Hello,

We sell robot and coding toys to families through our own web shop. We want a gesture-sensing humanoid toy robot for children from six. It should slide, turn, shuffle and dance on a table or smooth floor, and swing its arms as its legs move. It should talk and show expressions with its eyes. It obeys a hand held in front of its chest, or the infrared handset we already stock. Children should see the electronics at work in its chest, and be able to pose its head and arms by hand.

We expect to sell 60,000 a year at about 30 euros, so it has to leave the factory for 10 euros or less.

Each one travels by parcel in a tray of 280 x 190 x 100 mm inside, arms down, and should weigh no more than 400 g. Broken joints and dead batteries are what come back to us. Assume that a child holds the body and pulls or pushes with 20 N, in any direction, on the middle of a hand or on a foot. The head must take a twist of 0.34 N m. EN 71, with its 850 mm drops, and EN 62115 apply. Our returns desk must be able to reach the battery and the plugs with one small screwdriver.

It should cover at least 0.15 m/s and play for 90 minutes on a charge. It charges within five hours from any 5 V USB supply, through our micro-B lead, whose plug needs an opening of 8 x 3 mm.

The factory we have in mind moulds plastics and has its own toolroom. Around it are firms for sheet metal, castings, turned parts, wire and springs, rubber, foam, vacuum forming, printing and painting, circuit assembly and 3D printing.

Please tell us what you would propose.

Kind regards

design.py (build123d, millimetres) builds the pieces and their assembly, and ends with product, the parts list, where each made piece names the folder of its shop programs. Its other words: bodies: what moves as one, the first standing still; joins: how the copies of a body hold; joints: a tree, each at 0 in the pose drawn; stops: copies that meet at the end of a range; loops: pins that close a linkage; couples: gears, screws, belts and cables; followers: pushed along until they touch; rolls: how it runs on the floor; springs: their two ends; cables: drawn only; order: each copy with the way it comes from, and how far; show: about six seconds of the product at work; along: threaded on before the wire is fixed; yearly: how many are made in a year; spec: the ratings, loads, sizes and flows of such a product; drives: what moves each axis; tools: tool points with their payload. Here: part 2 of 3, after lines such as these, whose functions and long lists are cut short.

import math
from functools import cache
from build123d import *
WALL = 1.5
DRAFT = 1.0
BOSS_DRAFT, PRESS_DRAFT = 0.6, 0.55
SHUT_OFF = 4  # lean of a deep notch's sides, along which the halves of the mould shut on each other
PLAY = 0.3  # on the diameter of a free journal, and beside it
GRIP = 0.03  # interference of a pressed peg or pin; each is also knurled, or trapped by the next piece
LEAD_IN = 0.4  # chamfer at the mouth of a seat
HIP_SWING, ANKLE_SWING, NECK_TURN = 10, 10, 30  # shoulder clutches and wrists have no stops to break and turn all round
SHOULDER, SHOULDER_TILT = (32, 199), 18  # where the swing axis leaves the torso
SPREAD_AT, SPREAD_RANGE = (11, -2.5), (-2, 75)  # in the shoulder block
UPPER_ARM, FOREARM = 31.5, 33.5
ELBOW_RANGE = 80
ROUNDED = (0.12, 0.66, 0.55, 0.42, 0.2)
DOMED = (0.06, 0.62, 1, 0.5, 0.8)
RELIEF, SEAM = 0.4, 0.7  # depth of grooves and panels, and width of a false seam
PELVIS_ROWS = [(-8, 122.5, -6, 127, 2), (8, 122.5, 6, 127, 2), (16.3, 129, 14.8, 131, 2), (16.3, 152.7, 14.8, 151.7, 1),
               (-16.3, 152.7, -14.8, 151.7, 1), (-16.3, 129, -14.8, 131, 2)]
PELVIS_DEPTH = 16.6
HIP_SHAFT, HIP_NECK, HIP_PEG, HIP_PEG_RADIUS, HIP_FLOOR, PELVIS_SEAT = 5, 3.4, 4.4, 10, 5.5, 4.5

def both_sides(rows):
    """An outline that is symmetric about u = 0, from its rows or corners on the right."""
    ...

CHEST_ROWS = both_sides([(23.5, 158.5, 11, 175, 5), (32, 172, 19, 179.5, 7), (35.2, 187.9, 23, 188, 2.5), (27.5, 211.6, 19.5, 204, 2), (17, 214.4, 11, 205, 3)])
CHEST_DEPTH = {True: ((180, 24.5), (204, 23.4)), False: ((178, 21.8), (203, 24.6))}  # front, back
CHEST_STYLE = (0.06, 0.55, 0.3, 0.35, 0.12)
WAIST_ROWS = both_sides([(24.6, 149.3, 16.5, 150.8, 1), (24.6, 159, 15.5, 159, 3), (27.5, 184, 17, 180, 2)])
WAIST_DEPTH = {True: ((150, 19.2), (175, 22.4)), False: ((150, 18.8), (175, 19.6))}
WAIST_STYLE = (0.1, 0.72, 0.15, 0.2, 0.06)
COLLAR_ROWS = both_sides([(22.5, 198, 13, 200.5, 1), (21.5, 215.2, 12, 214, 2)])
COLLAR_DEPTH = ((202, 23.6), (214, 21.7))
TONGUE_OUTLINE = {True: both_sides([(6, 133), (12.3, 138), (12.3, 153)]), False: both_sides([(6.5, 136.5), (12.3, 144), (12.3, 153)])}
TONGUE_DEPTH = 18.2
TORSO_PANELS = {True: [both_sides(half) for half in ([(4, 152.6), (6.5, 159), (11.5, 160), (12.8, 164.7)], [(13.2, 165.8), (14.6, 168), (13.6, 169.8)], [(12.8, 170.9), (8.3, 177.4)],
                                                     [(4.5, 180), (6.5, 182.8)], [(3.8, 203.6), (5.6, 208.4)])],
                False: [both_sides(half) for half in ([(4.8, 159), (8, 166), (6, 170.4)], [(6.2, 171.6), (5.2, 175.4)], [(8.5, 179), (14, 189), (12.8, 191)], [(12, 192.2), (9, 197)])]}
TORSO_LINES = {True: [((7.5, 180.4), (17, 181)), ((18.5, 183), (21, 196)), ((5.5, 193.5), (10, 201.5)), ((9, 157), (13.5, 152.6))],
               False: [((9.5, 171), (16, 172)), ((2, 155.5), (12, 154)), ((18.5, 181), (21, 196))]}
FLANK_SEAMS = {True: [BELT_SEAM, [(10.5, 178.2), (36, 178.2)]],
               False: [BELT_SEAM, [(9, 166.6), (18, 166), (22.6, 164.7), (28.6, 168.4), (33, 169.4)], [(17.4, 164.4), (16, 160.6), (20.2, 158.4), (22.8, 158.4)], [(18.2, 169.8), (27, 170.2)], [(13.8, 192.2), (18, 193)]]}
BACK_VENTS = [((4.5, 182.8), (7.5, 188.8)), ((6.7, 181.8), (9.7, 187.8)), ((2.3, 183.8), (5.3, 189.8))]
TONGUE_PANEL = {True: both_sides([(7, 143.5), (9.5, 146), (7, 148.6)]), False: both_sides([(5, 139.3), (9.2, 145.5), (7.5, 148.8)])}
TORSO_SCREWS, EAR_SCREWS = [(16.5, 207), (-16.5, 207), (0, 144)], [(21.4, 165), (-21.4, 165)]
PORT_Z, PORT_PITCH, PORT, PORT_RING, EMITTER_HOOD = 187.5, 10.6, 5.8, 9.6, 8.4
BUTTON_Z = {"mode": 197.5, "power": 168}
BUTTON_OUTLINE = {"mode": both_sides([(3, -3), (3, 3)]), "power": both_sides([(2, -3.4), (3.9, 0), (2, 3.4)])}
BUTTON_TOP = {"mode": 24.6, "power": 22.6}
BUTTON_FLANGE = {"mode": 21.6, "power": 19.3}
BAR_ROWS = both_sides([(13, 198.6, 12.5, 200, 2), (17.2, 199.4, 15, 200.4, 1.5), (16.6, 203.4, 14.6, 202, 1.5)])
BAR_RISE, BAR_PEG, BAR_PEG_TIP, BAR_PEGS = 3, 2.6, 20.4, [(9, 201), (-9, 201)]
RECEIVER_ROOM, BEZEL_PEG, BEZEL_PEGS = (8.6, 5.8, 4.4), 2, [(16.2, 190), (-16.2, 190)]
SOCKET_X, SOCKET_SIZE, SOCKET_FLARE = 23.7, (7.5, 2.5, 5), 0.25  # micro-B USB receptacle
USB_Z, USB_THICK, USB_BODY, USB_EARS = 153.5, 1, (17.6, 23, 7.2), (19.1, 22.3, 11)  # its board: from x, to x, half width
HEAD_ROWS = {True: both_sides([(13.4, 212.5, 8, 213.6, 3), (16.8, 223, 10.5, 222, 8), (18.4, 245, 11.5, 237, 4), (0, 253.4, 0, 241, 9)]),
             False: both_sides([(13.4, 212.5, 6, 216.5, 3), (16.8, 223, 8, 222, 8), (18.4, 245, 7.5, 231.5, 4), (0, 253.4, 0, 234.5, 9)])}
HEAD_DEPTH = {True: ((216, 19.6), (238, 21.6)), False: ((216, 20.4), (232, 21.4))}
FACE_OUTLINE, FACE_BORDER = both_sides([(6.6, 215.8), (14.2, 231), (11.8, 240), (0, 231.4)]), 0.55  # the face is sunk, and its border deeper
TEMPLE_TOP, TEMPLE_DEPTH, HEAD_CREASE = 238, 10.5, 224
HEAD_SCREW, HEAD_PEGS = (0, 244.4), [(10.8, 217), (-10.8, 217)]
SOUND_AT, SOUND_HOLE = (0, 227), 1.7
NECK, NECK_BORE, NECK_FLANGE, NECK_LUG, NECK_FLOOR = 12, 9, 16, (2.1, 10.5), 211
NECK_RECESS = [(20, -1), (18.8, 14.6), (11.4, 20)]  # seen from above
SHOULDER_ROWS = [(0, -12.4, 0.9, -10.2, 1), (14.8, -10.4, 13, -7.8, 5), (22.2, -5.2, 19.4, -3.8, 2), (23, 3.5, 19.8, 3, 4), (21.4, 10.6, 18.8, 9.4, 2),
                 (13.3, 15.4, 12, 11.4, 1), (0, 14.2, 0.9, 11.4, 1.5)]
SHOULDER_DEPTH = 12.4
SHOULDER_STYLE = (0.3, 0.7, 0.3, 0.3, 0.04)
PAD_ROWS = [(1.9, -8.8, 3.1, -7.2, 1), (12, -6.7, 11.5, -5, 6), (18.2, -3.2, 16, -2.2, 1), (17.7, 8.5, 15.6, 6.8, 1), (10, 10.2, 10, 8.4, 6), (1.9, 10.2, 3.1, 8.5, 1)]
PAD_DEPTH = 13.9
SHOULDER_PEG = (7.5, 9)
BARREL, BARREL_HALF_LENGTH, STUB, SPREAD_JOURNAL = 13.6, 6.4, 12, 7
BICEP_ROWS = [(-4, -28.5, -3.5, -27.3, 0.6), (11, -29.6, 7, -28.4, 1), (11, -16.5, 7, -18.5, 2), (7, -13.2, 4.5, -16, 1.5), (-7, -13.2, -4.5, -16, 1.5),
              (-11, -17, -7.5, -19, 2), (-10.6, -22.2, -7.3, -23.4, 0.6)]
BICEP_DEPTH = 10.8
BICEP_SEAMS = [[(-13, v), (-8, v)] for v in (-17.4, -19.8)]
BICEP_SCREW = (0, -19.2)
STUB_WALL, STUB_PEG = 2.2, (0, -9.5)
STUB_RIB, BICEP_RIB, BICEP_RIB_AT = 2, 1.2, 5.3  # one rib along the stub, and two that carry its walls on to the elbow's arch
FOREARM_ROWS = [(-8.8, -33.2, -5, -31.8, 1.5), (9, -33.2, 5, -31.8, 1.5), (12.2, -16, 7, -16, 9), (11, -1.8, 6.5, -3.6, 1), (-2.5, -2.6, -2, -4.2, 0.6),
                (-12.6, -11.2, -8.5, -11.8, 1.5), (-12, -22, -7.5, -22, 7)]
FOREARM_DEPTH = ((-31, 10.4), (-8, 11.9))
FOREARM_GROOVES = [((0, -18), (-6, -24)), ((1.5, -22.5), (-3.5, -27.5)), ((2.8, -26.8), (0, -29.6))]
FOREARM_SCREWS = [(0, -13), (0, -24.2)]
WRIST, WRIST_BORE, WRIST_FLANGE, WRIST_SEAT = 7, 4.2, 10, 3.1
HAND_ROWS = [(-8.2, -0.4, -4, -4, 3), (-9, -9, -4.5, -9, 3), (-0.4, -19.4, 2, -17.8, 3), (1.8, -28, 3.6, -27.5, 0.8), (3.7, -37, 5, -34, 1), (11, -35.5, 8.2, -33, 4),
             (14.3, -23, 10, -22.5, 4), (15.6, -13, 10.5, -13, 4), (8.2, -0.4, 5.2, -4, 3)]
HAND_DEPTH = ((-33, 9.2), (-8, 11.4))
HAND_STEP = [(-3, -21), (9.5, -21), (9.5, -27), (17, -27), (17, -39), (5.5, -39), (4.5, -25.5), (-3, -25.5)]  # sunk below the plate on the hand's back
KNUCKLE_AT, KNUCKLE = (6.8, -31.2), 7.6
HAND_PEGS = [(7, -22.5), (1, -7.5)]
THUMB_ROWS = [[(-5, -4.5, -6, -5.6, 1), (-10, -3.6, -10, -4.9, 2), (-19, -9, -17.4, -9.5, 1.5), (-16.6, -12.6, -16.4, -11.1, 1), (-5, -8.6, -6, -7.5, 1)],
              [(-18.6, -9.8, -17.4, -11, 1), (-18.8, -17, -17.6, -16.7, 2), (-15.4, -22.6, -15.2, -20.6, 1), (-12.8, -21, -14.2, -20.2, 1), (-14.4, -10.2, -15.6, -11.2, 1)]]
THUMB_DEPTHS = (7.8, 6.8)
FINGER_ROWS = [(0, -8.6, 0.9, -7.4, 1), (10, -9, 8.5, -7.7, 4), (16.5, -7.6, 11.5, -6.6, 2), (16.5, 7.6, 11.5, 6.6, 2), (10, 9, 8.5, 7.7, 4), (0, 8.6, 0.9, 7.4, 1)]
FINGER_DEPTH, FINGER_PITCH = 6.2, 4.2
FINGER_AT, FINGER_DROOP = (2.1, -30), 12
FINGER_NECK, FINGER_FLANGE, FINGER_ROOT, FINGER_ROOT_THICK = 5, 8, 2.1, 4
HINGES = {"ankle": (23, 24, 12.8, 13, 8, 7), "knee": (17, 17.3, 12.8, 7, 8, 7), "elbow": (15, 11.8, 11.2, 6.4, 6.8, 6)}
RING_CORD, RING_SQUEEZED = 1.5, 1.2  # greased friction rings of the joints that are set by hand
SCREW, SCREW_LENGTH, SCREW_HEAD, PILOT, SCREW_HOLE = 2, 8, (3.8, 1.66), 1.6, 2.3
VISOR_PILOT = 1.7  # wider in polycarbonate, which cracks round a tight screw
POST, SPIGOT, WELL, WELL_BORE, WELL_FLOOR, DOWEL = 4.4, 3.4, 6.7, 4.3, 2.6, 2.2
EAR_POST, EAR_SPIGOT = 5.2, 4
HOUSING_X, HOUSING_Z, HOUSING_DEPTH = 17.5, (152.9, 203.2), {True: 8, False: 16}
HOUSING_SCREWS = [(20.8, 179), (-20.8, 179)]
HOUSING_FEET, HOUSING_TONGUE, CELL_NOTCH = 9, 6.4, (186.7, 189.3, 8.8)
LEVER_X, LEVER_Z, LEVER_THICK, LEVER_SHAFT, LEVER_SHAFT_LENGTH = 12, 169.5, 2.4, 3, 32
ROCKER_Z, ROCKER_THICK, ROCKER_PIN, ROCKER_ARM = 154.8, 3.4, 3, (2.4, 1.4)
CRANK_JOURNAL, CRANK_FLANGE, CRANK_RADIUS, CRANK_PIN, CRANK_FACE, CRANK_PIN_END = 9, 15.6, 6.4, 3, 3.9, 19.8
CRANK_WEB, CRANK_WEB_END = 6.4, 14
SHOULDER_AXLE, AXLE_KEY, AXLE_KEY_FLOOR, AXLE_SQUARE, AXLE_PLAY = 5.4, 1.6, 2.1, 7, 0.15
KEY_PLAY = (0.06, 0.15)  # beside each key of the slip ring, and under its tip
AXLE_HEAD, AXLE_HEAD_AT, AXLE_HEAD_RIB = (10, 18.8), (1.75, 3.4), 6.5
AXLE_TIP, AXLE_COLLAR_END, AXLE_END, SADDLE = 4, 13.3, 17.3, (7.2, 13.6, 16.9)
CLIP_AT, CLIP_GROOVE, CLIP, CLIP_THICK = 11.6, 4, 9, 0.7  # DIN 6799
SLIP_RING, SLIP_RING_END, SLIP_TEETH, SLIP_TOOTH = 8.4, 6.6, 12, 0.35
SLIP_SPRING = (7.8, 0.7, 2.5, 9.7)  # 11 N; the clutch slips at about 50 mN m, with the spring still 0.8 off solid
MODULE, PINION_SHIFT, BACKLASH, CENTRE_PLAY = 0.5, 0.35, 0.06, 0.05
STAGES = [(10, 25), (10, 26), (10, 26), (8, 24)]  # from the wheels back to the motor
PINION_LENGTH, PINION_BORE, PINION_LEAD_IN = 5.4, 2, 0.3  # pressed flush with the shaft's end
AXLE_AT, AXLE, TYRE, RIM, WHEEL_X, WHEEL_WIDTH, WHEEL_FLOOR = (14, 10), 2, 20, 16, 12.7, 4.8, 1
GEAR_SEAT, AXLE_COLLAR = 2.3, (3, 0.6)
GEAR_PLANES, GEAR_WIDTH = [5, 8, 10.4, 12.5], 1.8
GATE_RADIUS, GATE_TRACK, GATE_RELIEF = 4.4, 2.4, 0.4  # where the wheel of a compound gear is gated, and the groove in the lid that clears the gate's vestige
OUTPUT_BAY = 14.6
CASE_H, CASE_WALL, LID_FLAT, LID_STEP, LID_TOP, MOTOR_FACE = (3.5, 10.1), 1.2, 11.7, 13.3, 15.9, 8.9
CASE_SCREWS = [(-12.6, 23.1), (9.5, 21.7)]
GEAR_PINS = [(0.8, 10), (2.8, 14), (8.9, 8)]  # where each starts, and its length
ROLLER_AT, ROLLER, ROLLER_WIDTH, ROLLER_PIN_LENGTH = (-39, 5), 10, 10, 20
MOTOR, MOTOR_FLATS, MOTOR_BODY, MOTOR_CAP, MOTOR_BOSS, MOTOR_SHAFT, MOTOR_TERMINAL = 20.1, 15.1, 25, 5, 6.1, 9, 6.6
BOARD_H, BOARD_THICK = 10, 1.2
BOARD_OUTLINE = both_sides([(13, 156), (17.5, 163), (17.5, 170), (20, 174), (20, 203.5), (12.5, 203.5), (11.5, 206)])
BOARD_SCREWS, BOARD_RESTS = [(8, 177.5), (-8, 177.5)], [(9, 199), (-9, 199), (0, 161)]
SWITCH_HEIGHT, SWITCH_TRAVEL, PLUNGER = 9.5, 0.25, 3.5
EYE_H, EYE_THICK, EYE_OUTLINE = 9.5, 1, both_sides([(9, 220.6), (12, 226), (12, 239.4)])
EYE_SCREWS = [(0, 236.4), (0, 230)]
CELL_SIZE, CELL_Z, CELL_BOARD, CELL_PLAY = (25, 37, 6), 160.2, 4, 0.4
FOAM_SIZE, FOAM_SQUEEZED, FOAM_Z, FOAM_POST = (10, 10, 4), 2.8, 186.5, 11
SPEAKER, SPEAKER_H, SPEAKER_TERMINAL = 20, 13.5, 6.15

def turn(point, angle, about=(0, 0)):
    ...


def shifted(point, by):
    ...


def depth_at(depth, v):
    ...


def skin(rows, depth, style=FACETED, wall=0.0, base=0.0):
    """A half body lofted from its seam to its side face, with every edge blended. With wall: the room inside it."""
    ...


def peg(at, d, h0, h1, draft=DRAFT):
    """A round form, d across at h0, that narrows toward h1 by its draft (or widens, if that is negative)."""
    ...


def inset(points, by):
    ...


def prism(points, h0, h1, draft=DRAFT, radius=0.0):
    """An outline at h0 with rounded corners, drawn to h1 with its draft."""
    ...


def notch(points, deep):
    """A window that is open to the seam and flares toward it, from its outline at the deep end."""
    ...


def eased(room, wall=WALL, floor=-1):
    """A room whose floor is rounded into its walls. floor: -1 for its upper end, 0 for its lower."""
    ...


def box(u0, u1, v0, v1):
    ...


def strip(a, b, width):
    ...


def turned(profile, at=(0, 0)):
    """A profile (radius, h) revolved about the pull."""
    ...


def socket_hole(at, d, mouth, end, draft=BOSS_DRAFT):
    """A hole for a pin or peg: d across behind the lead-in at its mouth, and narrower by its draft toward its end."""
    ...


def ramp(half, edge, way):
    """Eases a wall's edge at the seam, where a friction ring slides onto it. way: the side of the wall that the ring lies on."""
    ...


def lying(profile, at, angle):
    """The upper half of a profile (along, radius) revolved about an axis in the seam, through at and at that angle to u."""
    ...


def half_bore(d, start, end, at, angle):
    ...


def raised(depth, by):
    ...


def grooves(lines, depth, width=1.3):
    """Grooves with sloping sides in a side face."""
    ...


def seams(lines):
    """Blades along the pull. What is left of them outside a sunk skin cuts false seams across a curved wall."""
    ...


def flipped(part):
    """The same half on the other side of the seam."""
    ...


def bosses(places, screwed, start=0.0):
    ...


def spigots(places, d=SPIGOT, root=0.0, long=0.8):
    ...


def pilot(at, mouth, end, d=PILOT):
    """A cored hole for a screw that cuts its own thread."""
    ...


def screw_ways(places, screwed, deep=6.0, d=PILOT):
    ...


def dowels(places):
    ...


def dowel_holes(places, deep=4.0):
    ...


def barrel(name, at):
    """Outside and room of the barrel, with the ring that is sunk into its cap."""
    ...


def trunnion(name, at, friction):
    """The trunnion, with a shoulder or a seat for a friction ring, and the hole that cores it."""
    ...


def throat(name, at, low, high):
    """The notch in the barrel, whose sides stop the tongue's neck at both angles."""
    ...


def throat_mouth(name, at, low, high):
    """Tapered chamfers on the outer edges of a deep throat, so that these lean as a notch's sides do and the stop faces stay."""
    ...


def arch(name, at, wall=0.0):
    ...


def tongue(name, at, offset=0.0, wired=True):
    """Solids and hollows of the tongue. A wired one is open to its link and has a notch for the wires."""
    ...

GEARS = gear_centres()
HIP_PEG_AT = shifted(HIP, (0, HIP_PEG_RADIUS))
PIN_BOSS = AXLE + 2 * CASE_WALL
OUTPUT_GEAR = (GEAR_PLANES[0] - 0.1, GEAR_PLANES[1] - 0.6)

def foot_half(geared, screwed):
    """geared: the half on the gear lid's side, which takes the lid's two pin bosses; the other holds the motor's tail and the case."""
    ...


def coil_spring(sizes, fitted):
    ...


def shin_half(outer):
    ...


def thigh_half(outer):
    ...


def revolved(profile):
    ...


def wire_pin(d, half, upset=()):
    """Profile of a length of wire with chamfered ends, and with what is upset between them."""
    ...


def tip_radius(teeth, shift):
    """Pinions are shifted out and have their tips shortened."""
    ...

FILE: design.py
def gear_outline(teeth, shift, h):
    """Involute teeth of 20 degrees, with one tooth on u."""
    pitch, angle = MODULE * teeth / 2, math.radians(20)
    base, root, tip = pitch * math.cos(angle), pitch + MODULE * (shift - 1.25), tip_radius(teeth, shift)
    thick = (MODULE * (math.pi / 2 + 2 * shift * math.tan(angle)) - BACKLASH / 2) / 2 / pitch + math.tan(angle) - angle

    def flank(r, k, side):
        roll = math.acos(min(base / r, 1))
        return (*turn((r, 0), 360 * k / teeth + side * math.degrees(thick - math.tan(roll) + roll)), h)

    edges = []
    for k in range(teeth):
        for side in (-1, 1):
            edges.append(Edge.make_line(flank(root, k, side), flank(base, k, side)))
            edges.append(Edge.make_three_point_arc(*(flank(r, k, side) for r in (base, 0.55 * base + 0.45 * tip, tip))))
        edges += [Edge.make_line(flank(tip, k, -1), flank(tip, k, 1)), Edge.make_line(flank(root, k, 1), flank(root, k + 1, -1))]
    return Face(Wire(edges))


def toothed(teeth, shift, h0, h1):
    return Solid.extrude(gear_outline(teeth, shift, h0), (0, 0, h1 - h0))


def compound_gear(stage, hub=None):
    """The pinion that drives that stage, under the wheel of the next. hub: how far a hub reaches below and above."""
    low, middle = GEAR_PLANES[stage] - 0.1, GEAR_PLANES[stage + 1]
    with BuildPart() as gear:
        add([toothed(STAGES[stage][0], PINION_SHIFT, low, middle), toothed(STAGES[stage + 1][1], -PINION_SHIFT, middle, middle + GEAR_WIDTH)])
        if hub:
            add([peg((0, 0), 3.7, low, hub[0]), peg((0, 0), 3.7, middle + GEAR_WIDTH, hub[1])])
        add(peg((0, 0), AXLE + 0.1, 0, 20, 0), mode=Mode.SUBTRACT)
    return gear.part


def make_first_gear():
    return compound_gear(2)


def make_second_gear():
    return compound_gear(1, hub=(GEAR_PLANES[0] - 0.1, LID_TOP - CASE_WALL - 0.2))


def make_third_gear():
    return compound_gear(0)


def make_output_gear():
    with BuildPart() as gear:
        add(toothed(STAGES[0][1], -PINION_SHIFT, *OUTPUT_GEAR))
        add(turned([(0, 0), (GEAR_SEAT / 2 - GRIP, 0), (GEAR_SEAT / 2 - GRIP, OUTPUT_GEAR[1] - 0.3), (GEAR_SEAT / 2 + 0.17, OUTPUT_GEAR[1]), (0, OUTPUT_GEAR[1])]), mode=Mode.SUBTRACT)
    return gear.part


def make_pinion():
    with BuildPart() as pinion:
        add(toothed(STAGES[3][0], PINION_SHIFT, 0, PINION_LENGTH))
        add([peg((0, 0), PINION_BORE, -1, 10, 0), peg((0, 0), PINION_BORE + 2 * PINION_LEAD_IN, 0, 0.5, 45)], mode=Mode.SUBTRACT)
    return pinion.part


def motor_outline(more, h):
    """The section of a 130 motor's can."""
    r, flat = MOTOR / 2 + more, MOTOR_FLATS / 2 + more
    u = math.sqrt(r * r - flat * flat)
    return Wire([edge for s in (1, -1) for edge in (Edge.make_three_point_arc((s * u, -s * flat, h), (s * r, 0, h), (s * u, s * flat, h)),
                                                    Edge.make_line((s * u, s * flat, h), (-s * u, s * flat, h)))])


CASE_HALF = MOTOR_FLATS / 2 + 1.3
CASE_OUTLINE = box(GEARS[4][0] - 11.4, GEARS[1][0] + CASE_HALF, GEARS[4][1] - CASE_HALF, GEARS[4][1] + CASE_HALF)


def case_plate(h0, h1):
    return [prism(CASE_OUTLINE, h0, h1, BOSS_DRAFT, 6), peg(AXLE_AT, OUTPUT_BAY + 2 * CASE_WALL, h0, h1, BOSS_DRAFT), *(peg(at, POST + 0.2, h0, h1, BOSS_DRAFT) for at in CASE_SCREWS)]


def make_gear_case():
    low, top = CASE_H
    floor = low + CASE_WALL
    bay = prism(inset(CASE_OUTLINE, CASE_WALL + 0.2), top, floor, DRAFT, 4.6) & prism(box(GEARS[4][0] + 11.4, 30, 0, 30), top, floor)
    cradle = Pos(*GEARS[4]) * Solid.make_loft([motor_outline(0.06, low), motor_outline(-GRIP / 2, MOTOR_FACE)], ruled=True)
    with BuildPart() as case:
        add(case_plate(top, low))
        add([peg(AXLE_AT, PIN_BOSS, floor, PLAY - WHEEL_X, BOSS_DRAFT), *(peg(at, PIN_BOSS, floor, start - 1.1) for at, (start, _) in zip(GEARS[1:3], GEAR_PINS))])
        add([eased(bay, CASE_WALL, 0), eased(peg(AXLE_AT, OUTPUT_BAY, top, floor), CASE_WALL, 0), eased(cradle, CASE_WALL)], mode=Mode.SUBTRACT)
        add([peg(GEARS[4], MOTOR_BOSS + 0.1, 7, 12, 0), socket_hole(AXLE_AT, AXLE + 0.4, floor, -WHEEL_X, 0.4), *(pilot(at, top, 0) for at in CASE_SCREWS),
             *(socket_hole(at, AXLE - GRIP, floor, start, 0) for at, (start, _) in zip(GEARS[1:3], GEAR_PINS)), peg(GEARS[3], AXLE - GRIP, 8, 12, 0)], mode=Mode.SUBTRACT)
    return case.part


def make_gear_lid():
    """Closed all over. It steps down over the second gear's rim, where the tyre passes, and has a cap over the pinion."""
    low, roof, cap = CASE_H[1], LID_TOP - CASE_WALL, MOTOR_FACE + MOTOR_SHAFT + PLAY
    cup = box(GEARS[4][0] - 6, GEARS[2][0] + 3.8, GEARS[4][1] - 8.4, GEARS[4][1] + 8.4)
    round_gear, round_pinion = 2 * (tip_radius(STAGES[2][1], -PINION_SHIFT) + PLAY), 2 * (tip_radius(STAGES[3][0], PINION_SHIFT) + PLAY + 0.1)
    track = [(GATE_RADIUS + k * (GATE_TRACK / 2 + by), h) for k, by, h in ((-1, GATE_RELIEF, low - 0.1), (1, GATE_RELIEF, low - 0.1), (1, 0, low + GATE_RELIEF), (-1, 0, low + GATE_RELIEF))]
    with BuildPart() as lid:
        add([*case_plate(low, LID_FLAT), prism(cup, low + 1, LID_TOP, DRAFT, 3), peg(GEARS[2], round_gear + 2, low + 1, LID_STEP), peg(GEARS[4], round_pinion + 2, roof, cap + 1),
             peg(AXLE_AT, PIN_BOSS, low + 1, WHEEL_X - PLAY), *(turned([(0, roof), (PIN_BOSS / 2 + 0.03, roof), (PIN_BOSS / 2 - 0.02, LID_TOP + 1.7), (PIN_BOSS / 2 - 0.3, LID_TOP + 2), (0, LID_TOP + 2)], at) for at in GEARS[2:4])])
        add([eased(prism(inset(cup, CASE_WALL), low, roof, DRAFT, 1.8), CASE_WALL), peg(GEARS[2], round_gear, low, GEAR_PLANES[2] + GEAR_WIDTH + 0.2),
             eased(peg(GEARS[4], round_pinion, roof - 1, cap), 1), turned(track, GEARS[1])], mode=Mode.SUBTRACT)
        add([socket_hole(AXLE_AT, AXLE + 0.16, low, WHEEL_X, 0), socket_hole(GEARS[1], AXLE + 0.1, low, sum(GEAR_PINS[0]) + 0.1, 0), *(peg(at, SCREW_HOLE, 9, 13, 0) for at in CASE_SCREWS),
             *(socket_hole(at, AXLE + 0.04, roof, LID_TOP + 1.15, 0) for at in GEARS[2:4])], mode=Mode.SUBTRACT)
    return lid.part


AXLE_HALF = WHEEL_X + WHEEL_WIDTH - WHEEL_FLOOR


def axle_profile():
    """The output gear passes over the wheel's knurl, onto a thicker seat and against a collar."""
    (d, thick), (low, top), r = AXLE_COLLAR, OUTPUT_GEAR, GEAR_SEAT / 2
    return wire_pin(AXLE, AXLE_HALF, [(AXLE / 2, low), (r, low + 0.3), (r, top), (d / 2, top), (d / 2, top + thick), (AXLE / 2, top + thick)])


def make_axle():
    return revolved(axle_profile())


def make_wheel():
    """Pressed on until the axle meets the floor of its bore."""
    bore, r, w = (AXLE - GRIP) / 2, RIM / 2, WHEEL_WIDTH
    return revolved([(bore + 0.3, 0), (r + 0.8, 0), (r + 0.78, 0.9), (r, 0.9), (r - 0.04, w - 0.3), (r - 0.3, w), (r - 1.2, w), (r - 1.3, 1.3), (2.4, 1.3), (2.3, w),
                     (0, w), (0, w - WHEEL_FLOOR), (bore, w - WHEEL_FLOOR), (bore, 0.3)])


def make_tyre():
    """Stretched over the rim, against its flange."""
    r, R, w = 0.975 * RIM / 2, TYRE / 2, WHEEL_WIDTH
    return revolved([(r, 0.9), (R - 0.3, 0.9), (R, 1.3), (R, w - 0.4), (R - 0.4, w), (r, w)])


def make_roller():
    r, w, bore = ROLLER / 2, ROLLER_WIDTH / 2, AXLE / 2 + 0.08
    half = [(bore, w), (2.2, w), (2.3, 0.7), (r - 1.3, 0.7), (r - 1.25, w - 0.3), (r - 0.1, w - 0.3)]
    return revolved(half + [(r, 0)] + [(x, -h) for x, h in reversed(half)])


# ---- Arms

def stub_way(half, near, far):
    """Outline of what the arm's stub sweeps in the shoulder block."""
    low, high = SPREAD_RANGE
    middle = (low + high) / 2
    return [turn(p, angle, SPREAD_AT) for p, angle in (((-half, -near), low), ((-half, -far), low), ((0, -far - 5), middle), ((half, -far), high), ((half, -near), high), ((0, -near - 0.2), middle))]


@cache
def shoulder_half(front):
    r, seat = SPREAD_JOURNAL / 2, BARREL_HALF_LENGTH
    slot = [(*a, *b, 0.4) for a, b in zip(stub_way(STUB / 2 + 0.05, 4.5, 17), stub_way(2, 5, 16))]
    post = turned([(0, 0), (r - 0.1, 0), (r, seat + RING_SQUEEZED), (r + 1.6, seat + RING_SQUEEZED), (r + 1.7, 15), (0, 15)], SPREAD_AT)
    back = AXLE_HEAD_AT[1] + 0.15
    ribs = [prism(rib, 0, 20, -BOSS_DRAFT) for rib in (box(back, back + 1.4, AXLE_HEAD_RIB, 16), box(back + 0.5, SHOULDER_PEG[0], SHOULDER_PEG[1] - 0.8, SHOULDER_PEG[1] + 0.8),
                                                       box(back, back + 1.05, -14, -AXLE_HEAD_RIB))]  # behind both ends of the axle's head
    with BuildPart() as half:
        add([skin(SHOULDER_ROWS, SHOULDER_DEPTH, SHOULDER_STYLE), skin(PAD_ROWS, PAD_DEPTH, DOMED, base=SHOULDER_DEPTH - 0.5)])
        add(skin(SHOULDER_ROWS, SHOULDER_DEPTH, SHOULDER_STYLE, WALL) - [post, *ribs, *bosses([SHOULDER_PEG], False)], mode=Mode.SUBTRACT)
        add(skin(slot, seat + PLAY, (0.03, 0.98, 0.6, 0.5, 0.02)), mode=Mode.SUBTRACT)
        if front:
            add(spigots([SPREAD_AT]) + dowels([SHOULDER_PEG]))
        add([*screw_ways([SPREAD_AT], not front, 10), *dowel_holes([SHOULDER_PEG] * (not front), 8),
             prism(box(-1, 3, -AXLE_SQUARE / 2 - 0.07, AXLE_SQUARE / 2 + 0.07), 0, AXLE_SQUARE / 2 + 0.03)], mode=Mode.SUBTRACT)
    return half.part


@cache
def upper_arm_half(outer):
    elbow, r, end, inside = (0, -UPPER_ARM), BARREL / 2, BARREL_HALF_LENGTH, BARREL_HALF_LENGTH - STUB_WALL
    solids, hollows = tongue("elbow", elbow, wired=False)
    room = skin(BICEP_ROWS, BICEP_DEPTH, wall=WALL) + [half_bore(STUB - 2 * STUB_WALL, 0, 15.5, (0, 0), -90),
                                                       lying([(-inside, 2), (0.15 - inside, r - WALL), (inside - 0.15, r - WALL), (inside, 2)], (0, 0), 0)]
    ribs = [prism(box(u - thick / 2, u + thick / 2, -UPPER_ARM, top), 0, BICEP_DEPTH, -BOSS_DRAFT)
            for u, thick, top in ((0, STUB_RIB, WALL - r), (-BICEP_RIB_AT, BICEP_RIB, STUB_PEG[1]), (BICEP_RIB_AT, BICEP_RIB, STUB_PEG[1]))]
    with BuildPart() as half:
        add([skin(BICEP_ROWS, BICEP_DEPTH), half_bore(STUB, 0, 14.5, (0, 0), -90),
             lying([(-end - 0.07, 2), (0.07 - end, r - 0.3), (0.4 - end, r), (end - 0.4, r), (end - 0.07, r - 0.3), (end + 0.07, 2)], (0, 0), 0)])
        add([arch("elbow", elbow), seams(BICEP_SEAMS) - skin(BICEP_ROWS, BICEP_DEPTH, wall=RELIEF)], mode=Mode.SUBTRACT)
        add(room - [arch("elbow", elbow, WALL), *ribs, *bosses([BICEP_SCREW], not outer), *bosses([STUB_PEG], False)], mode=Mode.SUBTRACT)
        add(solids + spigots([BICEP_SCREW] * outer) + dowels([STUB_PEG] * outer))
        add([*hollows, *screw_ways([BICEP_SCREW], not outer, 8.5), *dowel_holes([STUB_PEG] * (not outer)), half_bore(SPREAD_JOURNAL + 0.2, -10, 10, (0, 0), 0)], mode=Mode.SUBTRACT)
    return half.part


@cache
def forearm_half(outer):
    shell, barrel_room = barrel("elbow", (0, 0))
    pin, core = trunnion("elbow", (0, 0), friction=True)
    with BuildPart() as half:
        add([skin(FOREARM_ROWS, FOREARM_DEPTH), shell])
        add(skin(FOREARM_ROWS, FOREARM_DEPTH, wall=WALL) + barrel_room - [peg((0, 0), 11, HINGES["elbow"][1] - 2.8, 20, -DRAFT), *bosses(FOREARM_SCREWS, not outer)], mode=Mode.SUBTRACT)
        add([way("elbow", (0, 0), 0, ELBOW_RANGE) for way in (throat, throat_mouth)], mode=Mode.SUBTRACT)
        add([pin, *spigots(FOREARM_SCREWS * outer)])
        add([core, *screw_ways(FOREARM_SCREWS, not outer, 8.5), half_bore(WRIST + 0.2, -1, 3, (0, -FOREARM), 90), ramp(WRIST_FLANGE / 2 + 0.8, FOREARM_ROWS[0][1] + WALL, 1),
             *grooves(FOREARM_GROOVES * outer, FOREARM_DEPTH)], mode=Mode.SUBTRACT)
    return half.part


@cache
def hand_half(front):
    """The halves are solvent-cemented on their pegs. The forearm's end wall and a friction ring lie between the wrist's collar and its flange."""
    end, low, high = FOREARM + FOREARM_ROWS[0][1], WRIST_SEAT, WRIST_SEAT + 1.4
    wrist = [(-1.5, WRIST / 2 + 1), (end - 0.02, WRIST / 2 + 1), (end, WRIST / 2), (low, WRIST / 2), (low + 0.03, WRIST_FLANGE / 2), (high - LEAD_IN, WRIST_FLANGE / 2), (high - 0.03, WRIST_FLANGE / 2 - LEAD_IN), (high, 1)]
    slot = [turn(p, FINGER_DROOP, FINGER_AT) for p in box(-1, FINGER_ROOT + 0.5, -FINGER_ROOT_THICK - 0.1, 0.1)]
    with BuildPart() as half:
        add([skin(HAND_ROWS, HAND_DEPTH, ROUNDED), lying(wrist, (0, 0), 90)])
        add(prism(HAND_STEP, -0.1, 15, -DRAFT) - skin(HAND_ROWS, HAND_DEPTH, ROUNDED, RELIEF), mode=Mode.SUBTRACT)
        add(peg(KNUCKLE_AT, KNUCKLE, 0, depth_at(HAND_DEPTH, KNUCKLE_AT[1]) + 0.3, 2))
        if front:
            add([skin(rows, depth, ROUNDED) for rows, depth in zip(THUMB_ROWS, THUMB_DEPTHS)])
        add(skin(HAND_ROWS, HAND_DEPTH, ROUNDED, WALL) - bosses(HAND_PEGS, False), mode=Mode.SUBTRACT)
        if front:
            add(dowel_holes(HAND_PEGS, 7.5), mode=Mode.SUBTRACT)
        else:
            add(dowels(HAND_PEGS))
        add([lying([(-3, WRIST_BORE / 2), (low - 0.1, WRIST_BORE / 2), (low, 0.5)], (0, 0), 90), prism(slot, 0, FINGER_NECK / 2 + 0.08)], mode=Mode.SUBTRACT)
    return half.part


def make_fingers():
    """Four rigid fingers in one hollow piece; the hand's halves trap the T at their root."""
    lines = [prism(box(1.5, 20, v - 0.4, v + 0.4), 1, 8, -DRAFT) for v in (-FINGER_PITCH, 0, FINGER_PITCH)]
    neck, flange = FINGER_NECK / 2, FINGER_FLANGE / 2
    root = [(1, neck), (-FINGER_ROOT, neck), (-FINGER_ROOT, flange), (-FINGER_ROOT - 2, flange)]
    with BuildPart() as fingers:
        add(skin(FINGER_ROWS, FINGER_DEPTH, ROUNDED))
        add(Compound(lines) - skin(FINGER_ROWS, FINGER_DEPTH, ROUNDED, 0.5), mode=Mode.SUBTRACT)
        add(skin(FINGER_ROWS, FINGER_DEPTH, ROUNDED, 1.7), mode=Mode.SUBTRACT)
        add(prism(root + [(u, -v) for u, v in reversed(root)], 0, FINGER_ROOT_THICK, BOSS_DRAFT))
    return fingers.part


# ---- Shoulder clutch and arm linkage. Along the swing axis, h runs inward from the shoulder block.

def slip_teeth(h, way):
    """Radial teeth that stand on the face at h. Their flanks rise at 30 degrees, so that they let go."""
    def section(r, angle):
        foot, top = (share * r * math.tan(math.pi / SLIP_TEETH) for share in (0.82, 0.15))
        return Wire.make_polygon([(*turn((r, v), angle), z) for v, z in ((-foot, h), (-foot, h - 0.3 * way), (foot, h - 0.3 * way), (foot, h),
                                                                         (top, h + SLIP_TOOTH * way), (-top, h + SLIP_TOOTH * way))])

    return [Solid.make_loft([section(r, (k + (way < 0) / 2) * 360 / SLIP_TEETH) for r in (SHOULDER_AXLE / 2 + 0.4, SLIP_RING / 2 - 0.25)], ruled=True) for k in range(SLIP_TEETH)]


def make_shoulder_crank():
    """A hollow journal in the torso's wall, with the clutch teeth and the pin that the arm link moves."""
    r, flange, bore = CRANK_JOURNAL / 2, CRANK_FLANGE / 2, (SHOULDER_AXLE + AXLE_PLAY) / 2
    with BuildPart() as crank:
        add(turned([(bore + 0.3, 0.05), (r - 0.3, 0.05), (r, 0.35), (r, 2.2), (flange - LEAD_IN, 2.5), (flange, 2.5 + LEAD_IN), (flange - 0.03, CRANK_FACE), (bore, CRANK_FACE), (bore, 0.35)]))
        add(peg((0, CRANK_RADIUS), CRANK_PIN + 1, 2.5 + LEAD_IN, CRANK_FACE))
        add(slip_teeth(CRANK_FACE, 1))
        add(turned([(0, 3), (CRANK_PIN / 2 + 0.1, 3), (CRANK_PIN / 2 - 0.05, CRANK_PIN_END - 0.5), (CRANK_PIN / 2 - 0.4, CRANK_PIN_END), (0, CRANK_PIN_END)], (0, CRANK_RADIUS)))
        with BuildSketch(Plane.XY.offset(CRANK_FACE - 0.5)):  # a web each side braces the pin against the clutch's torque
            with Locations((0, CRANK_RADIUS)):
                RectangleRounded(CRANK_WEB, 1.9, 0.5)
        with BuildSketch(Plane.XY.offset(CRANK_WEB_END)):
            with Locations((0, CRANK_RADIUS)):
                RectangleRounded(CRANK_PIN + 0.4, 1.6, 0.5)
        loft()
    return crank.part


def keyways(beside=0.0, under=0.0):
    """Two, in the plane where the arm's weight doesn't bend the axle."""
    return [side * prism(box(beside - AXLE_KEY / 2, AXLE_KEY / 2 - beside, CRANK_FACE - 0.2, AXLE_END + 1), AXLE_KEY_FLOOR + under, 4, -5) for side in (Plane.YZ, Plane((0, 0, 0), (0, -1, 0), (-1, 0, 0)))]


def make_shoulder_axle():
    """Die-cast zinc. Its T head lies between wall and ribs of the shoulder block. It runs in the torso's wall, by way of the crank, and in the housing's saddle,
    14 further in, so that neither a forced arm nor the crank's pin can cock it."""
    r, tip, groove, (wide, long), (face, back) = SHOULDER_AXLE / 2, AXLE_TIP / 2, CLIP_GROOVE / 2, AXLE_HEAD, AXLE_HEAD_AT
    shaft = [(0, -0.5), (r, -0.5), (r, CLIP_AT - 0.08), (groove, CLIP_AT - 0.04), (groove, CLIP_AT + CLIP_THICK), (r, CLIP_AT + CLIP_THICK + 0.04), (r, AXLE_COLLAR_END - 0.05),
             (tip, AXLE_COLLAR_END), (tip, AXLE_END - LEAD_IN), (tip - LEAD_IN, AXLE_END - 0.05), (0, AXLE_END)]
    with BuildPart() as axle:
        add([Plane.YZ * prism(box(-long / 2, long / 2, -back, -face), 0, wide / 2, DRAFT, 0.5), Plane.YZ * prism(box(-AXLE_SQUARE / 2, AXLE_SQUARE / 2, -face - 0.8, 0), 0, AXLE_SQUARE / 2, DRAFT, 0.4)])
        mirror(about=Plane.YZ)
        add(turned(shaft))
        add(keyways(), mode=Mode.SUBTRACT)
    return axle.part


def make_slip_ring():
    """Its two keys slide in the axle. At every twelfth of a turn its teeth drop into those of the crank."""
    face = CRANK_FACE + SLIP_TOOTH
    with BuildPart() as ring:
        add([peg((0, 0), SLIP_RING, face, SLIP_RING_END, 0), *slip_teeth(face, -1)])
        add(peg((0, 0), SHOULDER_AXLE + AXLE_PLAY, 0, 10, 0) - keyways(*KEY_PLAY), mode=Mode.SUBTRACT)
    return ring.part


def make_slip_spring():
    return coil_spring(SLIP_SPRING, CLIP_AT - SLIP_RING_END)


LEVER_MIDDLE = LEVER_X + LEVER_THICK / 2
CRANK_Z = SHOULDER[1] + CRANK_RADIUS / math.cos(math.radians(SHOULDER_TILT)) - (SHOULDER[0] - LEVER_MIDDLE) * math.tan(math.radians(SHOULDER_TILT))


def make_lever_shaft():
    return revolved(wire_pin(LEVER_SHAFT, LEVER_SHAFT_LENGTH / 2))

def make_arm_link():
    """A lever on the steel shaft. The lower fork takes the thigh's peg, the window the rocker's end, and the upper fork the crank's pin."""
    low, top, face = HIP_PEG_AT[1] - 2 - LEVER_Z, CRANK_Z + 1.6 - LEVER_Z, LEVER_X + LEVER_THICK
    peg_slot, pin_slot, window, prong = HIP_PEG / 2 + 0.1, CRANK_PIN / 2 + 0.06, ROCKER_PIN / 2 + 0.08, 2.4
    wide, narrow, rocker = peg_slot + prong, pin_slot + prong, ROCKER_Z - LEVER_Z
    with BuildPart() as link:
        add(prism(both_sides([(wide, low), (wide, 0), (2.9, 15), (narrow, top - 7), (narrow, top)]), face, LEVER_X, DRAFT, 0.8))
        add(peg((0, 0), 6.4, LEVER_X + 1, 0.1, BOSS_DRAFT))
        add([prism(both_sides([(peg_slot + 0.6, low - 0.1), (peg_slot, low + 0.7), (peg_slot, low + 2.5 + HIP_PEG / 2)]), 10, 16, 0),
             prism(box(-window, window, rocker - 0.5, rocker + ROCKER_THICK + 0.5), 10, 16, 0),
             prism(both_sides([(pin_slot, top - 5), (pin_slot, top - 0.5), (pin_slot + 0.4, top + 0.1)]), 10, 16, 0),
             peg((0, 0), LEVER_SHAFT + 0.15, face + 0.1, 0, -BOSS_DRAFT)], mode=Mode.SUBTRACT)
    return link.part


def make_rocker():
    """Turns about z between the arm links, so that one leg goes back as the other goes forward.
    When both legs are forced the same way, its slim arms spring until the hips' stops take the load."""
    root, tip = (wide / 2 for wide in ROCKER_ARM)
    with BuildPart() as rocker:
        with BuildSketch():
            Polygon(*both_sides([(2, -root), (LEVER_MIDDLE, -tip), (LEVER_MIDDLE, tip), (2, root)]), align=None)
            Circle(ROCKER_PIN / 2 + 0.7)
            with Locations((LEVER_MIDDLE, 0), (-LEVER_MIDDLE, 0)):
                Circle(ROCKER_PIN / 2)
        extrude(amount=ROCKER_THICK)
        add([peg((0, 0), ROCKER_PIN, 1, -1.8), peg((0, 0), ROCKER_PIN, 1, ROCKER_THICK + 1.5)])
    return rocker.part


# ---- Torso

FOAM_H = WALL - HOUSING_DEPTH[False] + CELL_SIZE[2] + FOAM_SQUEEZED


def housing_half(front):
    """The blue housing: the linkage runs at its seam, the board stands on the front half, and the rear one comes off with the cell.
    It stands on the pelvis, with two tongues in the levers' opening, and its saddles carry the inner ends of the shoulder axles."""
    depth, (low, top) = HOUSING_DEPTH[front], HOUSING_Z
    outline = box(-HOUSING_X, HOUSING_X, low, top)
    ear = [(HOUSING_X - 1, 160.8), (23.2, 161.4), (24.9, 165), (23.8, 181.5), (HOUSING_X - 1, 183)]
    ribs = [prism(box(-4, 4, ROCKER_Z + ROCKER_THICK + 0.2, ROCKER_Z + ROCKER_THICK + 1.5), 0, 20, -BOSS_DRAFT)]
    bearing = LEVER_X + LEVER_THICK + 0.2
    (saddle, near, far), tip = SADDLE, (AXLE_TIP + AXLE_PLAY) / 2
    axes = [((s * SHOULDER[0], SHOULDER[1]), 90 + s * (90 + SHOULDER_TILT)) for s in (1, -1)]
    with BuildPart() as half:
        add([prism(outline, 0, depth, BOSS_DRAFT, 2.5), *(prism([(s * u, v) for u, v in ear], 0, WALL) for s in (1, -1))])
        fillet(half.faces().sort_by(Axis.Z)[-1].edges(), 1.2)
        fillet([edge for edge in half.edges().filter_by_position(Axis.Z, WALL - 0.01, WALL + 0.01) if abs(edge.center().X) < HOUSING_X], WALL / 2)  # the ears' roots
        add([lying([(near, tip), (near + 0.05, saddle / 2), (far + 0.9, saddle / 2)], *axis) for axis in axes])
        for u in (HOUSING_FEET, -HOUSING_FEET):
            tongue_rows = [(u + a, v, u + 0.8 * a, v + lead, 0.3) for a, v, lead in ((-0.8, low - 3, 1), (0.8, low - 3, 1), (0.8, low + 1, -0.2), (-0.8, low + 1, -0.2))]
            add([skin(tongue_rows, HOUSING_TONGUE), prism(box(u - 1.1, u + 1.1, low - 0.44, low + 1), 0, HOUSING_TONGUE + 1)])
        ribs += [prism([(s * u, v) for u, v in box(bearing, HOUSING_X, LEVER_Z - 3, LEVER_Z + 3)], 0, 20, -BOSS_DRAFT) for s in (1, -1)]
        if front:
            ribs += [peg(at, POST, BOARD_FACE - SCREW_LENGTH - 0.3, 20, -DRAFT) for at in BOARD_SCREWS]
            add([peg(at, POST + 0.2, 1, SCREW_LENGTH - 1) for at in HOUSING_SCREWS])
            add([peg(at, POST + 0.2, depth - 1, BOARD_H) for at in BOARD_SCREWS] + [peg(at, 2.4, depth - 1, BOARD_H) for at in BOARD_RESTS])
        else:
            side, end = CELL_SIZE[0] / 2 + CELL_PLAY, CELL_Z + CELL_SIZE[1] + CELL_PLAY
            bay = [*(box(side, HOUSING_X, v, v + 1.1) for v in (162, 184)), box(8.5, 9.6, end, top)]
            ribs += [prism([(s * u, v) for u, v in rib], 9, 20, -BOSS_DRAFT) for rib in bay for s in (1, -1)]
        add(eased(prism(inset(outline, WALL), 0, depth - WALL, BOSS_DRAFT, 1)) - ribs, mode=Mode.SUBTRACT)
        if front:  # a hollow post presses a foam pad on the cell
            add(peg((0, FOAM_Z), FOAM_POST, depth - 1, FOAM_H))
            fillet(half.edges(Select.LAST).filter_by(GeomType.CIRCLE).sort_by(Axis.Z)[-1], WALL / 2)
            add(eased(peg((0, FOAM_Z), FOAM_POST - 2.4, depth + 0.1, FOAM_H + WALL), floor=0), mode=Mode.SUBTRACT)
            holes = [*(peg(at, SCREW_HOLE, -1, 3, 0) for at in EAR_SCREWS), *(pilot(at, 0, 8) for at in HOUSING_SCREWS), *(pilot(at, BOARD_H, 2) for at in BOARD_SCREWS)]
        else:
            holes = [*(socket_hole(at, EAR_SPIGOT + 0.12, WALL, -1, 0) for at in EAR_SCREWS), *(peg(at, SCREW_HOLE, -1, 8, 0) for at in HOUSING_SCREWS),
                     notch(box(-HOUSING_X - 1, 2 * WALL - HOUSING_X, *CELL_NOTCH[:2]), CELL_NOTCH[2])]
        add([*holes, half_bore(LEVER_SHAFT, -LEVER_SHAFT_LENGTH / 2 - 0.1, LEVER_SHAFT_LENGTH / 2 + 0.1, (0, LEVER_Z), 0), half_bore(ROCKER_PIN + 0.15, -3, 7, (0, ROCKER_Z), 90),
             *(lying([(near - 0.1, tip + 0.5), (near + LEAD_IN, tip), (far + 1.5, tip)], *axis) for axis in axes)], mode=Mode.SUBTRACT)
        for s in (1, -1):  # ways for the arm links and the cranks' pins
            add([notch([(s * u, v) for u, v in box(LEVER_X - 0.4, bearing + 0.2, low - 1, low + 3)], 6.2),
                 notch([(s * u, v) for u, v in box(HOUSING_X - 3.9, HOUSING_X + 0.1, 198.65, top + 1)], 4.4)], mode=Mode.SUBTRACT)
    return half.part


def bezel_diameter(h):
    return PORT + 2 * (CHEST_DEPTH[True][0][1] - h) * math.tan(math.radians(DRAFT))


PORTS = [(k * PORT_PITCH, PORT_Z) for k in (-1, 0, 1)]
BOARD_FACE = BOARD_H + BOARD_THICK
SOCKET_Z = USB_Z + USB_THICK + SOCKET_SIZE[1] / 2
USB_OUTLINE = [(u, s * v) for s in (1, -1) for u, v in [(USB_BODY[0], USB_BODY[2]), (USB_EARS[0], USB_BODY[2]), (USB_EARS[0], USB_EARS[2]),
                                                         (USB_EARS[1], USB_EARS[2]), (USB_EARS[1], USB_BODY[2]), (USB_BODY[1], USB_BODY[2])][::s]]


def torso_shell(front):
    chest, waist = CHEST_DEPTH[front], WAIST_DEPTH[front]

    def body(wall):
        return [skin(CHEST_ROWS, chest, CHEST_STYLE, wall), skin(WAIST_ROWS, waist, WAIST_STYLE, wall)] + ([] if front else [skin(COLLAR_ROWS, COLLAR_DEPTH, WAIST_STYLE, wall)])

    def face_of(v):
        return chest if v > 177 else waist

    def sunk(points, depth, deep=RELIEF):
        slope = depth_at(depth, 1) - depth_at(depth, 0)
        face = Plane((0, 0, depth_at(depth, 0)), x_dir=(1, 0, 0), z_dir=(0, -slope, 1))
        return face * prism([(u, v * math.hypot(1, slope)) for u, v in points], -deep, 0.4, -25)

    outside, room = body(0), body(WALL)
    tip = turn(NECK_LUG, -NECK_TURN)[0] + 0.03
    if front:
        recess = prism(box(-NECK_RECESS[0][0], NECK_RECESS[0][0], NECK_FLOOR, 225), 0, 30, -BOSS_DRAFT)
    else:
        recess = Pos(0, NECK_FLOOR) * Rot(-BOSS_DRAFT, 0, 0) * Solid.extrude(Face(Wire.make_polygon([(u, 0, h) for u, h in both_sides(NECK_RECESS)])), (0, 10, 0))
    inner = [prism(box(-40, 40, NECK_FLOOR - WALL + 0.1, 225), 0, 30, -BOSS_DRAFT), *bosses(TORSO_SCREWS, not front)]
    # a pocket for each ear of the charging board, closed behind it against the plug's push
    mouth, slot = USB_BODY[2] + PLAY, (USB_Z - 0.08, USB_Z + USB_THICK + 0.08)
    pocket = box(USB_EARS[0] - 0.1, USB_EARS[1] + 0.15, *slot)
    inner.append(prism(box(HOUSING_X + PLAY, 27, slot[0] - 1.1, slot[1] + 1.1), mouth, 30, -BOSS_DRAFT))
    if front:  # webs tie the upper posts to the neck's shelf
        inner += [prism(box(u - 1.7, u + 1.7, v, NECK_FLOOR - 1), 0, 30, -BOSS_DRAFT) for u, v in TORSO_SCREWS[:2]]
    else:  # stops for the neck's lug
        inner += [prism([(s * u, v) for u, v in box(tip, tip + 1.8, NECK_FLOOR - 3.3, NECK_FLOOR)], 6.5, 30, -BOSS_DRAFT) for s in (1, -1)]
        inner += bosses(BAR_PEGS, False, BAR_PEG_TIP)
        for u, v in EAR_SCREWS:  # posts that the housing is screwed to, each with a web to the flank
            inner += [peg((u, v), EAR_POST, WALL, 30, -BOSS_DRAFT), prism(strip((u, v), (1.5 * u, v), 1.1), WALL + 0.5, 30, -BOSS_DRAFT)]
    side, rear = PELVIS_DEPTH + 0.2, PELVIS_ROWS[3][0] + 0.15
    pelvis = Solid.extrude(Face(Wire.make_polygon([(u, 125, h) for u, h in both_sides([(side + (rear - 1.1) * math.tan(math.radians(SHUT_OFF)), 0), (side, rear - 1.1), (side - 4.2, rear)])])), (0, HOUSING_Z[0] - 125, 0))
    with BuildPart() as shell:
        add([*outside, prism(TONGUE_OUTLINE[front], rear - 0.5, TONGUE_DEPTH)])
        if front:
            add([turned([(0, 20), (PORT_RING / 2, 20), (PORT_RING / 2, chest[0][1] - 0.1), (PORT_RING / 2 - 0.6, chest[0][1] + 0.4), (0, chest[0][1] + 0.4)], at) for at in PORTS[::2]])
        add([recess, pelvis], mode=Mode.SUBTRACT)
        add(room[0] + room[1:] - inner, mode=Mode.SUBTRACT)
        add(peg(TORSO_SCREWS[2], POST if front else WELL, 0, rear + 0.5, -BOSS_DRAFT))
        lines = [[(s * u, v) for u, v in line] for line in TORSO_LINES[front] for s in (1, -1)]
        add(Compound([prism(points, 15, 27, -DRAFT) for points in TORSO_PANELS[front]]) - body(RELIEF), mode=Mode.SUBTRACT)
        add(seams([[(s * u, v) for u, v in line] for line in FLANK_SEAMS[front] for s in (1, -1)]) - body(RELIEF), mode=Mode.SUBTRACT)
        add([sunk(TONGUE_PANEL[front], TONGUE_DEPTH), *(grooves([line], face_of(line[0][1]))[0] for line in lines)], mode=Mode.SUBTRACT)
        if front:
            add(spigots(TORSO_SCREWS))
            holes = [*screw_ways(TORSO_SCREWS, False, 11), *(peg(at, bezel_diameter(20) + 0.2, 20, 27) for at in PORTS),
                     *(prism([shifted(p, (0, BUTTON_Z[name])) for p in inset(outline, -0.25)], 18.8, 27) for name, outline in BUTTON_OUTLINE.items())]
        else:
            add([sunk(strip((s * a[0], a[1]), (s * b[0], b[1]), 0.8), raised(chest, -RELIEF), 0.3) for a, b in BACK_VENTS for s in (1, -1)], mode=Mode.SUBTRACT)
            add(spigots(EAR_SCREWS, EAR_SPIGOT, WALL, WALL - 0.2))
            holes = [*screw_ways(TORSO_SCREWS, True), *(pilot(at, 0, SCREW_LENGTH) for at in EAR_SCREWS), *(peg(at, BAR_PEG + 0.1, BAR_PEG_TIP - 0.5, 27, -BOSS_DRAFT) for at in BAR_PEGS)]
        wide, high = (size / 2 + SOCKET_FLARE + 0.1 for size in SOCKET_SIZE[:2])
        add([prism(box(USB_EARS[1] - 1, USB_BODY[1] + 0.16, slot[0] - 0.3, slot[1] + 0.3), 0, mouth - 0.1, BOSS_DRAFT), prism(pocket, mouth - 0.2, USB_EARS[2] + 0.15, BOSS_DRAFT),
             prism(inset(pocket, -0.25), mouth - 0.05, mouth + 0.35, 40)], mode=Mode.SUBTRACT)
        add([*holes, half_bore(NECK + 0.2, -3, 2, (0, NECK_FLOOR), 90), ramp(NECK_FLANGE / 2 + 0.5, NECK_FLOOR, 1), prism(box(21, 27, SOCKET_Z - high, SOCKET_Z + high), 0, wide),
             *(half_bore(CRANK_JOURNAL + 0.2, -3, 1, (s * SHOULDER[0], SHOULDER[1]), 90 - s * (90 - SHOULDER_TILT)) for s in (1, -1))], mode=Mode.SUBTRACT)
    return shell.part


def make_back_bar():
    """Solvent-cemented on its two pegs."""
    base = CHEST_DEPTH[False]
    with BuildPart() as bar:
        add(skin(BAR_ROWS, raised(base, BAR_RISE), ROUNDED, base=base))
        r, tip = BAR_PEG / 2, BAR_PEG_TIP
        add([turned([(0, tip), (r - 0.3, tip), (r, tip + 0.4), (r + 0.05, tip + 5), (0, tip + 5)], at) for at in BAR_PEGS])
    return bar.part


def button(name):
    """A cap on the switch's plunger. Its flange lies behind the chest's wall, so that it can't come off."""
    seat, top, outline = BOARD_FACE + SWITCH_HEIGHT, BUTTON_TOP[name], BUTTON_OUTLINE[name]
    with BuildPart() as cap:
        add(prism(outline, seat - 3, top, DRAFT, 0.7))
        chamfer(cap.faces().sort_by(Axis.Z)[-1].edges(), 0.3)
        add(prism(inset(outline, -1), seat - 3.5, BUTTON_FLANGE[name], DRAFT, 1))
        add(peg((0, 0), PLUNGER - GRIP, seat - 4, seat, 0), mode=Mode.SUBTRACT)
    return cap.part


def make_sensor_bezel():
    """Black, and closed down to the board all round: a hood over each 5 mm emitter, and a box over the receiver. Each sees out only through its own tube.
    Two pegs are pressed into the board."""
    top, hood, (wide, high, deep) = CHEST_DEPTH[True][0][1], EMITTER_HOOD / 2, RECEIVER_ROOM
    lift, roof, r = BOARD_FACE + deep, top - 2.2, (BEZEL_PEG + 2 * GRIP) / 2
    nose, room = bezel_diameter(roof) / 2, box(-wide / 2, wide / 2, PORT_Z - high / 2, PORT_Z + high / 2)
    tip = [(PORT / 2, top - LEAD_IN), (PORT / 2 - LEAD_IN, top), (0, top)]
    with BuildPart() as bezel:
        add([prism(inset(room, -1.1), BOARD_FACE, lift + 1.1, DRAFT, 1.4), turned([(0, lift), (bezel_diameter(lift) / 2, lift), *tip], PORTS[1])])
        add([turned([(0, BOARD_FACE), (hood, BOARD_FACE), (hood - 0.15, roof), (nose, roof), *tip], at) for at in PORTS[::2]])
        add(prism(box(-PORT_PITCH, PORT_PITCH, PORT_Z - 0.6, PORT_Z + 0.6), BOARD_FACE, roof - 0.3, BOSS_DRAFT))
        add([prism(box(u - 2.2, u + 2.2, v - 1.5, v + 1.5), BOARD_FACE, BOARD_FACE + WALL, DRAFT, 0.8) for u, v in BEZEL_PEGS])
        add([turned([(0, BOARD_H - 0.8), (r - LEAD_IN, BOARD_H - 0.8), (r - 0.01, BOARD_H - 0.2), (r + 0.01, BOARD_FACE), (0, BOARD_FACE)], at) for at in BEZEL_PEGS])
        add([prism(room, BOARD_FACE, lift, DRAFT, 0.3), peg(PORTS[1], bezel_diameter(lift) - 2.1, lift - 1, top + 1)], mode=Mode.SUBTRACT)
        add([turned([(0, BOARD_FACE), (hood - 1.05, BOARD_FACE), (hood - 1.2, roof - 1.1), (nose - 1.05, roof - 1.1), (PORT / 2 - 1.05, top), (0, top)], at) for at in PORTS[::2]], mode=Mode.SUBTRACT)
    return bezel.part


def board(outline, thick, screws=(), pegs=()):
    with BuildPart() as plate:
        with BuildSketch():
            Polygon(*outline, align=None)
            for places, d in ((screws, SCREW + 0.2), (pegs, BEZEL_PEG)):
                if places:
                    with Locations(*places):
                        Circle(d / 2, mode=Mode.SUBTRACT)
        extrude(amount=thick, dir=(0, 0, 1))
    return plate.part


def make_main_board():
    return board(BOARD_OUTLINE, BOARD_THICK, BOARD_SCREWS, BEZEL_PEGS)


def make_charging_board():
    """Lies across the seam of the waist, with an ear in each shell."""
    return board(USB_OUTLINE, USB_THICK)


def make_eye_board():
    return board(EYE_OUTLINE, EYE_THICK, EYE_SCREWS)


# ---- Head

def head_half(front):
    rows, depth = HEAD_ROWS[front], HEAD_DEPTH[front]
    low, high, seat = NECK_FLOOR - 2.9, NECK_FLOOR - 1.47, NECK_FLOOR + RING_SQUEEZED  # the flange under the torso's shelf, and the friction ring on it
    inner = [*bosses([HEAD_SCREW], not front), *bosses(HEAD_PEGS, False)]
    with BuildPart() as half:
        add(skin(rows, depth, DOMED))
        if front:
            face = prism(inset(FACE_OUTLINE, SEAM), 11, 26, DRAFT, 1.3) & skin(rows, depth, DOMED, RELIEF / 2)
            add(prism(FACE_OUTLINE, 12, 25, -DRAFT, 2) - [face, skin(rows, depth, DOMED, FACE_BORDER)], mode=Mode.SUBTRACT)
            inner += bosses(EYE_SCREWS, False, EYE_H + EYE_THICK)
        else:
            add(prism(box(-20, 20, HEAD_CREASE - SEAM / 2, HEAD_CREASE + SEAM / 2), TEMPLE_DEPTH - 1, 25, -DRAFT) - skin(rows, depth, DOMED, RELIEF * 0.75), mode=Mode.SUBTRACT)
            temple = [(-20, TEMPLE_TOP), (20, TEMPLE_TOP), (20, 214.5), (-20, 214.5)]
            add(skin(rows, depth, DOMED, -RELIEF * 0.75) & skin([(*a, b[0], b[1] - 4 * (a[1] == TEMPLE_TOP), 0.5) for a, b in zip(temple, inset(temple, 1))], TEMPLE_DEPTH, ROUNDED))
            r = SPEAKER / 2
            inner.append(turned([(r + 0.1, SPEAKER_H - 1.6), (r + 1.2, SPEAKER_H - 1.6), (r + 1.4, 25), (r - 1.7, 25), (r - 1.5, SPEAKER_H), (r + 0.07, SPEAKER_H)], SOUND_AT))
        add(lying([(low - 0.08, 1), (low, NECK_FLANGE / 2), (high - 0.05, NECK_FLANGE / 2), (high, NECK / 2), (seat - 0.04, NECK / 2), (seat, NECK_FLANGE / 2), (seat + 1.2, NECK_FLANGE / 2)], (0, 0), 90))
        add(skin(rows, depth, DOMED, WALL + 0.1) - inner, mode=Mode.SUBTRACT)
        if front:
            add(spigots([HEAD_SCREW]) + dowels(HEAD_PEGS))
            holes = [*screw_ways([HEAD_SCREW], False, 9, VISOR_PILOT), *(pilot(at, EYE_H + EYE_THICK, EYE_H + SCREW_LENGTH + 0.7, VISOR_PILOT) for at in EYE_SCREWS)]
        else:
            add(prism(box(-NECK_LUG[0], NECK_LUG[0], low + 0.18, high - 0.1), 6, NECK_LUG[1], BOSS_DRAFT))
            spots = [(0, 0), *(turn((4.2, 0), 90 * k) for k in range(4)), *(turn((7.3, 0), 45 * k) for k in range(8))]
            holes = [*screw_ways([HEAD_SCREW], True), *dowel_holes(HEAD_PEGS), *(peg(shifted(SOUND_AT, p), SOUND_HOLE, SPEAKER_H, 25, 0) for p in spots)]
        add([*holes, half_bore(NECK_BORE, low - 1, NECK_FLOOR + 4, (0, 0), 90)], mode=Mode.SUBTRACT)
    return half.part


# ---- The halves and their mirror images

def make_left_foot_outer():
    return foot_half(geared=True, screwed=False)


def make_left_foot_inner():
    return flipped(foot_half(geared=False, screwed=True))


def make_right_foot_outer():
    return flipped(foot_half(geared=False, screwed=False))


def make_right_foot_inner():
    return foot_half(geared=True, screwed=True)


def make_left_shin_outer():
    return shin_half(True)


def make_left_shin_inner():
    return flipped(shin_half(False))


def make_right_shin_outer():
    return flipped(shin_half(True))


def make_right_shin_inner():
    return shin_half(False)


def make_left_thigh_outer():
    return thigh_half(True)


def make_left_thigh_inner():
    return flipped(thigh_half(False))


def make_right_thigh_outer():
    return flipped(thigh_half(True))


def make_right_thigh_inner():
    return thigh_half(False)


def make_left_upper_arm_outer():
    return upper_arm_half(True)


def make_left_upper_arm_inner():
    return flipped(upper_arm_half(False))


def make_right_upper_arm_outer():
    return flipped(upper_arm_half(True))


def make_right_upper_arm_inner():
    return upper_arm_half(False)


def make_left_forearm_outer():
    return forearm_half(True)


def make_left_forearm_inner():
    return flipped(forearm_half(False))


def make_right_forearm_outer():
    return flipped(forearm_half(True))


def make_right_forearm_inner():
    return forearm_half(False)


def make_left_shoulder_front():
    return shoulder_half(True)


def make_left_shoulder_rear():
    return flipped(shoulder_half(False))


def make_right_shoulder_front():
    return flipped(shoulder_half(True))


def make_right_shoulder_rear():
    return shoulder_half(False)


def make_left_hand_front():
    return hand_half(True)


def make_left_hand_rear():
    return flipped(hand_half(False))


def make_right_hand_front():
    return flipped(hand_half(True))
